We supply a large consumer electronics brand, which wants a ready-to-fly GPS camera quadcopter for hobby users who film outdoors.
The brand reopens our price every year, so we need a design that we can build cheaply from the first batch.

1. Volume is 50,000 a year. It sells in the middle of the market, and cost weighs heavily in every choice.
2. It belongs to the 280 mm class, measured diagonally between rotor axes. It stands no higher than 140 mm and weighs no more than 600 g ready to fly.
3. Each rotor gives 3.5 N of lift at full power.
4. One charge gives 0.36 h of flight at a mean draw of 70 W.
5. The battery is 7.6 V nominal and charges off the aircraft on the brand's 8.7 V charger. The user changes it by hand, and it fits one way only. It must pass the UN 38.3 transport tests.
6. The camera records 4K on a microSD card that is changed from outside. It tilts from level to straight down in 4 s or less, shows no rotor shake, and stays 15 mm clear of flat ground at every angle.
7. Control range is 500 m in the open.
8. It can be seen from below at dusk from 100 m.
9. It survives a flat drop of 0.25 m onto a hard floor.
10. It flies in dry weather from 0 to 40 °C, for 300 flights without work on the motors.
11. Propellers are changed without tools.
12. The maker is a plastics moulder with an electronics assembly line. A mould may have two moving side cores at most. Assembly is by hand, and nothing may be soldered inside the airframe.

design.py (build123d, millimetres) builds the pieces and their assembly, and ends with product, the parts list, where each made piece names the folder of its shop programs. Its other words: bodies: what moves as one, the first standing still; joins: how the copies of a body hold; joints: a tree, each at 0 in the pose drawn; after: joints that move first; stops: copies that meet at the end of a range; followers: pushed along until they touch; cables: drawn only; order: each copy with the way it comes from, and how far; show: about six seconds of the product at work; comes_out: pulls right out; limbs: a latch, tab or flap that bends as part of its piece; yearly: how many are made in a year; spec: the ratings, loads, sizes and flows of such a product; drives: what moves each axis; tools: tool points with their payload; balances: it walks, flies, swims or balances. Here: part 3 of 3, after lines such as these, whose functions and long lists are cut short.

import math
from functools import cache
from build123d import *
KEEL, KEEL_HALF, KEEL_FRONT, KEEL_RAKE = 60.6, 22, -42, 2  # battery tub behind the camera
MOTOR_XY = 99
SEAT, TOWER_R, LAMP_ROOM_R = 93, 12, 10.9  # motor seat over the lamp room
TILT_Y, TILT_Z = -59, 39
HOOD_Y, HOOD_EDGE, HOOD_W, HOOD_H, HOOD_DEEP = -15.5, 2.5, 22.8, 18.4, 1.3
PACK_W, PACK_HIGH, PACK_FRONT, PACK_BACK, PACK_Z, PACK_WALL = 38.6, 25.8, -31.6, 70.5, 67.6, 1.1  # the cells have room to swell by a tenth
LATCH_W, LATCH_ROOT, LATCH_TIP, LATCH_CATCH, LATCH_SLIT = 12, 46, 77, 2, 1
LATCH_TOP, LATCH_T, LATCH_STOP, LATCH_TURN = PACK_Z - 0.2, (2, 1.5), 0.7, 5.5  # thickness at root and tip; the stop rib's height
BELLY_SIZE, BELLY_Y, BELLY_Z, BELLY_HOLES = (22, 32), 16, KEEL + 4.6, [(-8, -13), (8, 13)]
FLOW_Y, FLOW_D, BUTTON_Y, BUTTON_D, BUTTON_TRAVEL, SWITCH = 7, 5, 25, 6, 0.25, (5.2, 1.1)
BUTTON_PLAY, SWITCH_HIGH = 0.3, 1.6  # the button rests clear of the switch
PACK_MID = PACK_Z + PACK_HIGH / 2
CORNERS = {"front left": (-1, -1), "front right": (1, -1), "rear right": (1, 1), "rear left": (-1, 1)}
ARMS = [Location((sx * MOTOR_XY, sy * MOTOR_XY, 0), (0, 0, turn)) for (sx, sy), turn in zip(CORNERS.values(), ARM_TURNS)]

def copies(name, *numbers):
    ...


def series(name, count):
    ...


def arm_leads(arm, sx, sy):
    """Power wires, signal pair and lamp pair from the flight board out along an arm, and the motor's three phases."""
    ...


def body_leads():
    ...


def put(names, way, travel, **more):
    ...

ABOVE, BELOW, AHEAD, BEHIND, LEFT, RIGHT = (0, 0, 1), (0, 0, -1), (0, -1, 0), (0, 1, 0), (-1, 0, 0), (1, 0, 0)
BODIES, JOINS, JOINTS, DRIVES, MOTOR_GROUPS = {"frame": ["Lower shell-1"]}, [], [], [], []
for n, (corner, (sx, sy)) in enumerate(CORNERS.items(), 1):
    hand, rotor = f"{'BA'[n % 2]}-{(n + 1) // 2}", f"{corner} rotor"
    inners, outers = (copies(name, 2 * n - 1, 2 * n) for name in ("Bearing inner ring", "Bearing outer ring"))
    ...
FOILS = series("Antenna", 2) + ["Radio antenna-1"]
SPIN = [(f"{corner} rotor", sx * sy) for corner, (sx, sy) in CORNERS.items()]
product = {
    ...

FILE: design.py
    # Strip, antennas and cells are held by adhesive film; the lid's weld is ultrasonic; the patch has film beside its soldered pin; the lens comes with its glass held
    "joins": JOINS + [
        ["Top strip-1", "Upper shell-1", "glue"], *[[name, "Lower shell-1", "glue"] for name in FOILS],
        *[[name, "Video board-1", "solder"] for name in ["Card socket-1"] + series("Sink spacer", 4)], ["Servo output-1", "Camera back-1", "press"],
        ["Battery lid-1", "Battery tray-1", "weld"], ["Cell-1", "Battery tray-1", "glue"], ["Cell-2", "Cell-1", "glue"], ["Blade socket-1", "Battery board-1", "solder"],
        ["GPS patch-1", "GPS board-1", "solder"], ["Video processor-1", "Video board-1", "solder"], ["Thermal pad-1", "Video processor-1", "glue"],
        ["Lens glass-1", "Lens-1", "glue"], ["Flow sensor-1", "Belly board-1", "solder"], ["Switch case-1", "Belly board-1", "solder"]],
    "joints": JOINTS + [
        {"name": "camera tilt", "type": "hinge", "on": "frame", "moves": "camera", "at": [0, TILT_Y, TILT_Z], "axis": [1, 0, 0], "range": [0, 90]},
        {"name": "battery", "type": "slide", "on": "frame", "moves": "battery", "at": [0, PACK_BACK, PACK_MID], "axis": [0, 1, 0], "range": [0, 112], "comes_out": True, "after": {"latch": LATCH_TURN}},
        {"name": "button", "type": "slide", "on": "frame", "moves": "button", "at": [0, BUTTON_Y, KEEL], "axis": [0, 0, 1], "range": [0, BUTTON_PLAY + BUTTON_TRAVEL]},
        {"name": "switch", "type": "slide", "on": "frame", "moves": "plunger", "at": [0, BUTTON_Y, BELLY_Z], "axis": [0, 0, 1], "range": [0, BUTTON_TRAVEL]}],
    "followers": [{"joint": "switch", "between": ["Switch plunger-1", "Power button-1"], "toward": -1}],
    "limbs": [{"name": "latch", "of": "Lower shell-1", "box": [[-LATCH_W / 2 - 0.4, LATCH_ROOT, LATCH_TOP - 3], [LATCH_W / 2 + 0.4, LATCH_TIP + 1, PACK_Z + LATCH_CATCH + 1]],
               "at": [0, LATCH_ROOT, LATCH_TOP - LATCH_T[0] / 2], "axis": [-1, 0, 0], "range": [0, LATCH_TURN]}],
    "stops": [{"joint": "button", "at": 0, "between": ["Power button-1", "Lower shell-1"]}, {"joint": "switch", "at": BUTTON_TRAVEL, "between": ["Switch plunger-1", "Switch case-1"]},
              {"joint": "battery", "at": 0, "between": ["Battery tray-1", "Lower shell-1"]}],
    "drives": DRIVES + [{"joint": "camera tilt", "by": ["Servo case-1", "Servo output-1"], "rated": 0.02, "peak": 0.04, "speed": 30, "brake": False}],
    "tools": [{"on": "Lens-1", "at": [0, TILT_Y + HOOD_Y, TILT_Z], "payload_kg": 0}],
    "balances": True,

    # Pack, 7.6 V (8.7 V full), 31 A peak: cells, battery board with a guard that trips at 50 A, blade socket and plug, two 16 AWG wires, main switch on the flight board.
    # The power button closes the main switch, the processor holds it, and a second press opens it: that cuts the speed controllers and all else. The pack is charged outside, through its socket.
    # Each motor, 7.6 A peak: three phases from the speed controller in its arm, which has four 24 AWG wires (4 A each, two a pole) and a signal pair, on two keyed plugs at the flight board.
    # 5 V, 2 A, from the flight board's converter: a lamp lead in each arm; the video lead, and through the video board the tilt servo with its potentiometer.
    # 3.3 V, 0.4 A, from the flight board's regulator: processor, gyroscope, barometer and radio with its amplifier, the antenna by a coaxial lead; GPS and compass by the GPS lead; flow sensor and power button by the belly lead.
    # The video board feeds the image sensor by a 20-way micro-coaxial lead (four data lanes, control at 1.8 V) through the hollow left trunnion, and its two antennas by coaxial leads.
    "cables": [cable for arm, corner in zip(ARMS, CORNERS.values()) for cable in arm_leads(arm, *corner)] + body_leads(),
    # Motor and speed controller, and blade plug and flight board, are soldered together on the bench and go in as pairs; every lead is then plugged in, before the roof goes on
    "order": MOTOR_GROUPS + [
        {"group": "optics", "steps": [{"put": ["Sensor board-1"]}, put(["Lens-1", "Lens glass-1"], AHEAD, 10), put(series("Lens screw", 2), BEHIND, 8)]},
        {"group": "head", "steps": [
            {"put": ["Side housing-2"]}, put(["Servo case-1", "Servo output-1"], RIGHT, 14), put(["Servo screw-1"], RIGHT, 10), put(["Camera back-1"], LEFT, 10), put(["Output screw-1"], LEFT, 36),
            put(["@optics"], AHEAD, 12), put(["Camera front-1"], AHEAD, 18), put(series("Head screw", 2), BEHIND, 16)]},
        {"group": "mount", "steps": [
            {"put": ["Yoke-1"]}, put(series("Damper", 4), ABOVE, 8), put(["Damper plate-1"], ABOVE, 12), put(series("Catch screw", 2), BELOW, 14),
            put(["Side housing-1"], LEFT, 15), put(copies("Housing screw", 1, 2), LEFT, 14), put(["@head"], RIGHT, 45), put(copies("Housing screw", 3, 4), RIGHT, 14),
            put(["Side cover-1"], LEFT, 8), put(["Side cover-2"], RIGHT, 8), put(copies("Cover screw", 1, 2), LEFT, 10), put(copies("Cover screw", 3, 4), RIGHT, 10)]},
        {"group": "belly", "steps": [{"put": ["Belly board-1"]}, put(["Flow sensor-1"], BELOW, 6), put(["Switch case-1", "Switch plunger-1"], BELOW, 6)]},
        {"group": "video", "steps": [{"put": ["Video board-1"]}, put(["Video processor-1", "Card socket-1"] + series("Sink spacer", 4), ABOVE, 6), put(["Thermal pad-1"], ABOVE, 6)]},
        {"group": "gps", "steps": [{"put": ["GPS board-1"]}, put(["GPS patch-1"], ABOVE, 6)]},
        {"group": "deck", "steps": [{"put": ["Deck-1"]}, put(["Flight board-1"], ABOVE, 10), put(["@gps"], ABOVE, 10), put(series("Board screw", 6), ABOVE, 10), put(["Blade plug-1"], BELOW, 20)]},
        {"group": "roof", "steps": [{"put": ["Upper shell-1"]}, put(["Top strip-1"], ABOVE, 6)]},
        {"group": "pack board", "steps": [{"put": ["Battery board-1"]}, put(["Blade socket-1"], AHEAD, 6)]},
        {"group": "pack", "steps": [{"put": ["Battery tray-1"]}, put(["Cell-1"], ABOVE, 16), put(["Cell-2"], ABOVE, 12), put(["@pack board"], ABOVE, 16), put(["Battery lid-1"], ABOVE, 16)]},
        {"put": ["Lower shell-1"]}, put(FOILS, ABOVE, 32),
        *[put([f"@motor {n}", f"Speed controller-{n}"], ABOVE, 12) for n in range(1, 5)], put(series("Motor screw", 16), BELOW, 20),
        put(series("Lamp board", 4), BELOW, 10), put(series("Lamp cap", 4), BELOW, 14),
        put(["Power button-1"], ABOVE, 32), put(["@belly"], ABOVE, 32), put(series("Belly screw", 2), ABOVE, 30),
        put(["@mount"], BELOW, 12), put(["@video"], ABOVE, 20), put(["Heat sink-1"], ABOVE, 16), put(series("Mount screw", 4), ABOVE, 34),
        put(["@deck"], ABOVE, 24), put(series("Deck screw", 4), ABOVE, 30),
        put(["Nose panel-1"], ABOVE, 16), put(["@roof"], ABOVE, 36), put(series("Arm screw", 8), BELOW, 24), put(series("Body screw", 4), BELOW, 36),
        put(series("Skid", 2), BELOW, 12), put(series("Skid screw", 4), BELOW, 36),
        put(series("Propeller A", 2) + series("Propeller B", 2), ABOVE, 14), put(series("Lock ring", 4), ABOVE, 8), *[put([f"@nut {n}"], ABOVE, 8) for n in range(1, 5)],
        put(["@pack"], BEHIND, 112)],
    "show": [{"move": {name: way * 360 for name, way in SPIN}, "light": True, "seconds": 1.2},
             {"move": {**{name: way * 1800 for name, way in SPIN}, "camera tilt": 90}, "seconds": 2.4, "steady": True},
             {"move": {**{name: way * 3240 for name, way in SPIN}, "camera tilt": 0}, "seconds": 2.4, "steady": True}],
    "spec": {"grams": 544, "size": [None, None, 125], "volts": 7.6, "watts": 70, "run_hours": 0.36,
             "loads": [{"on": f"Motor base-{n}", "newtons": 3.5, "way": [0, 0, 1], "at": [sx * MOTOR_XY, sy * MOTOR_XY, SEAT]} for n, (sx, sy) in enumerate(CORNERS.values(), 1)]},
}
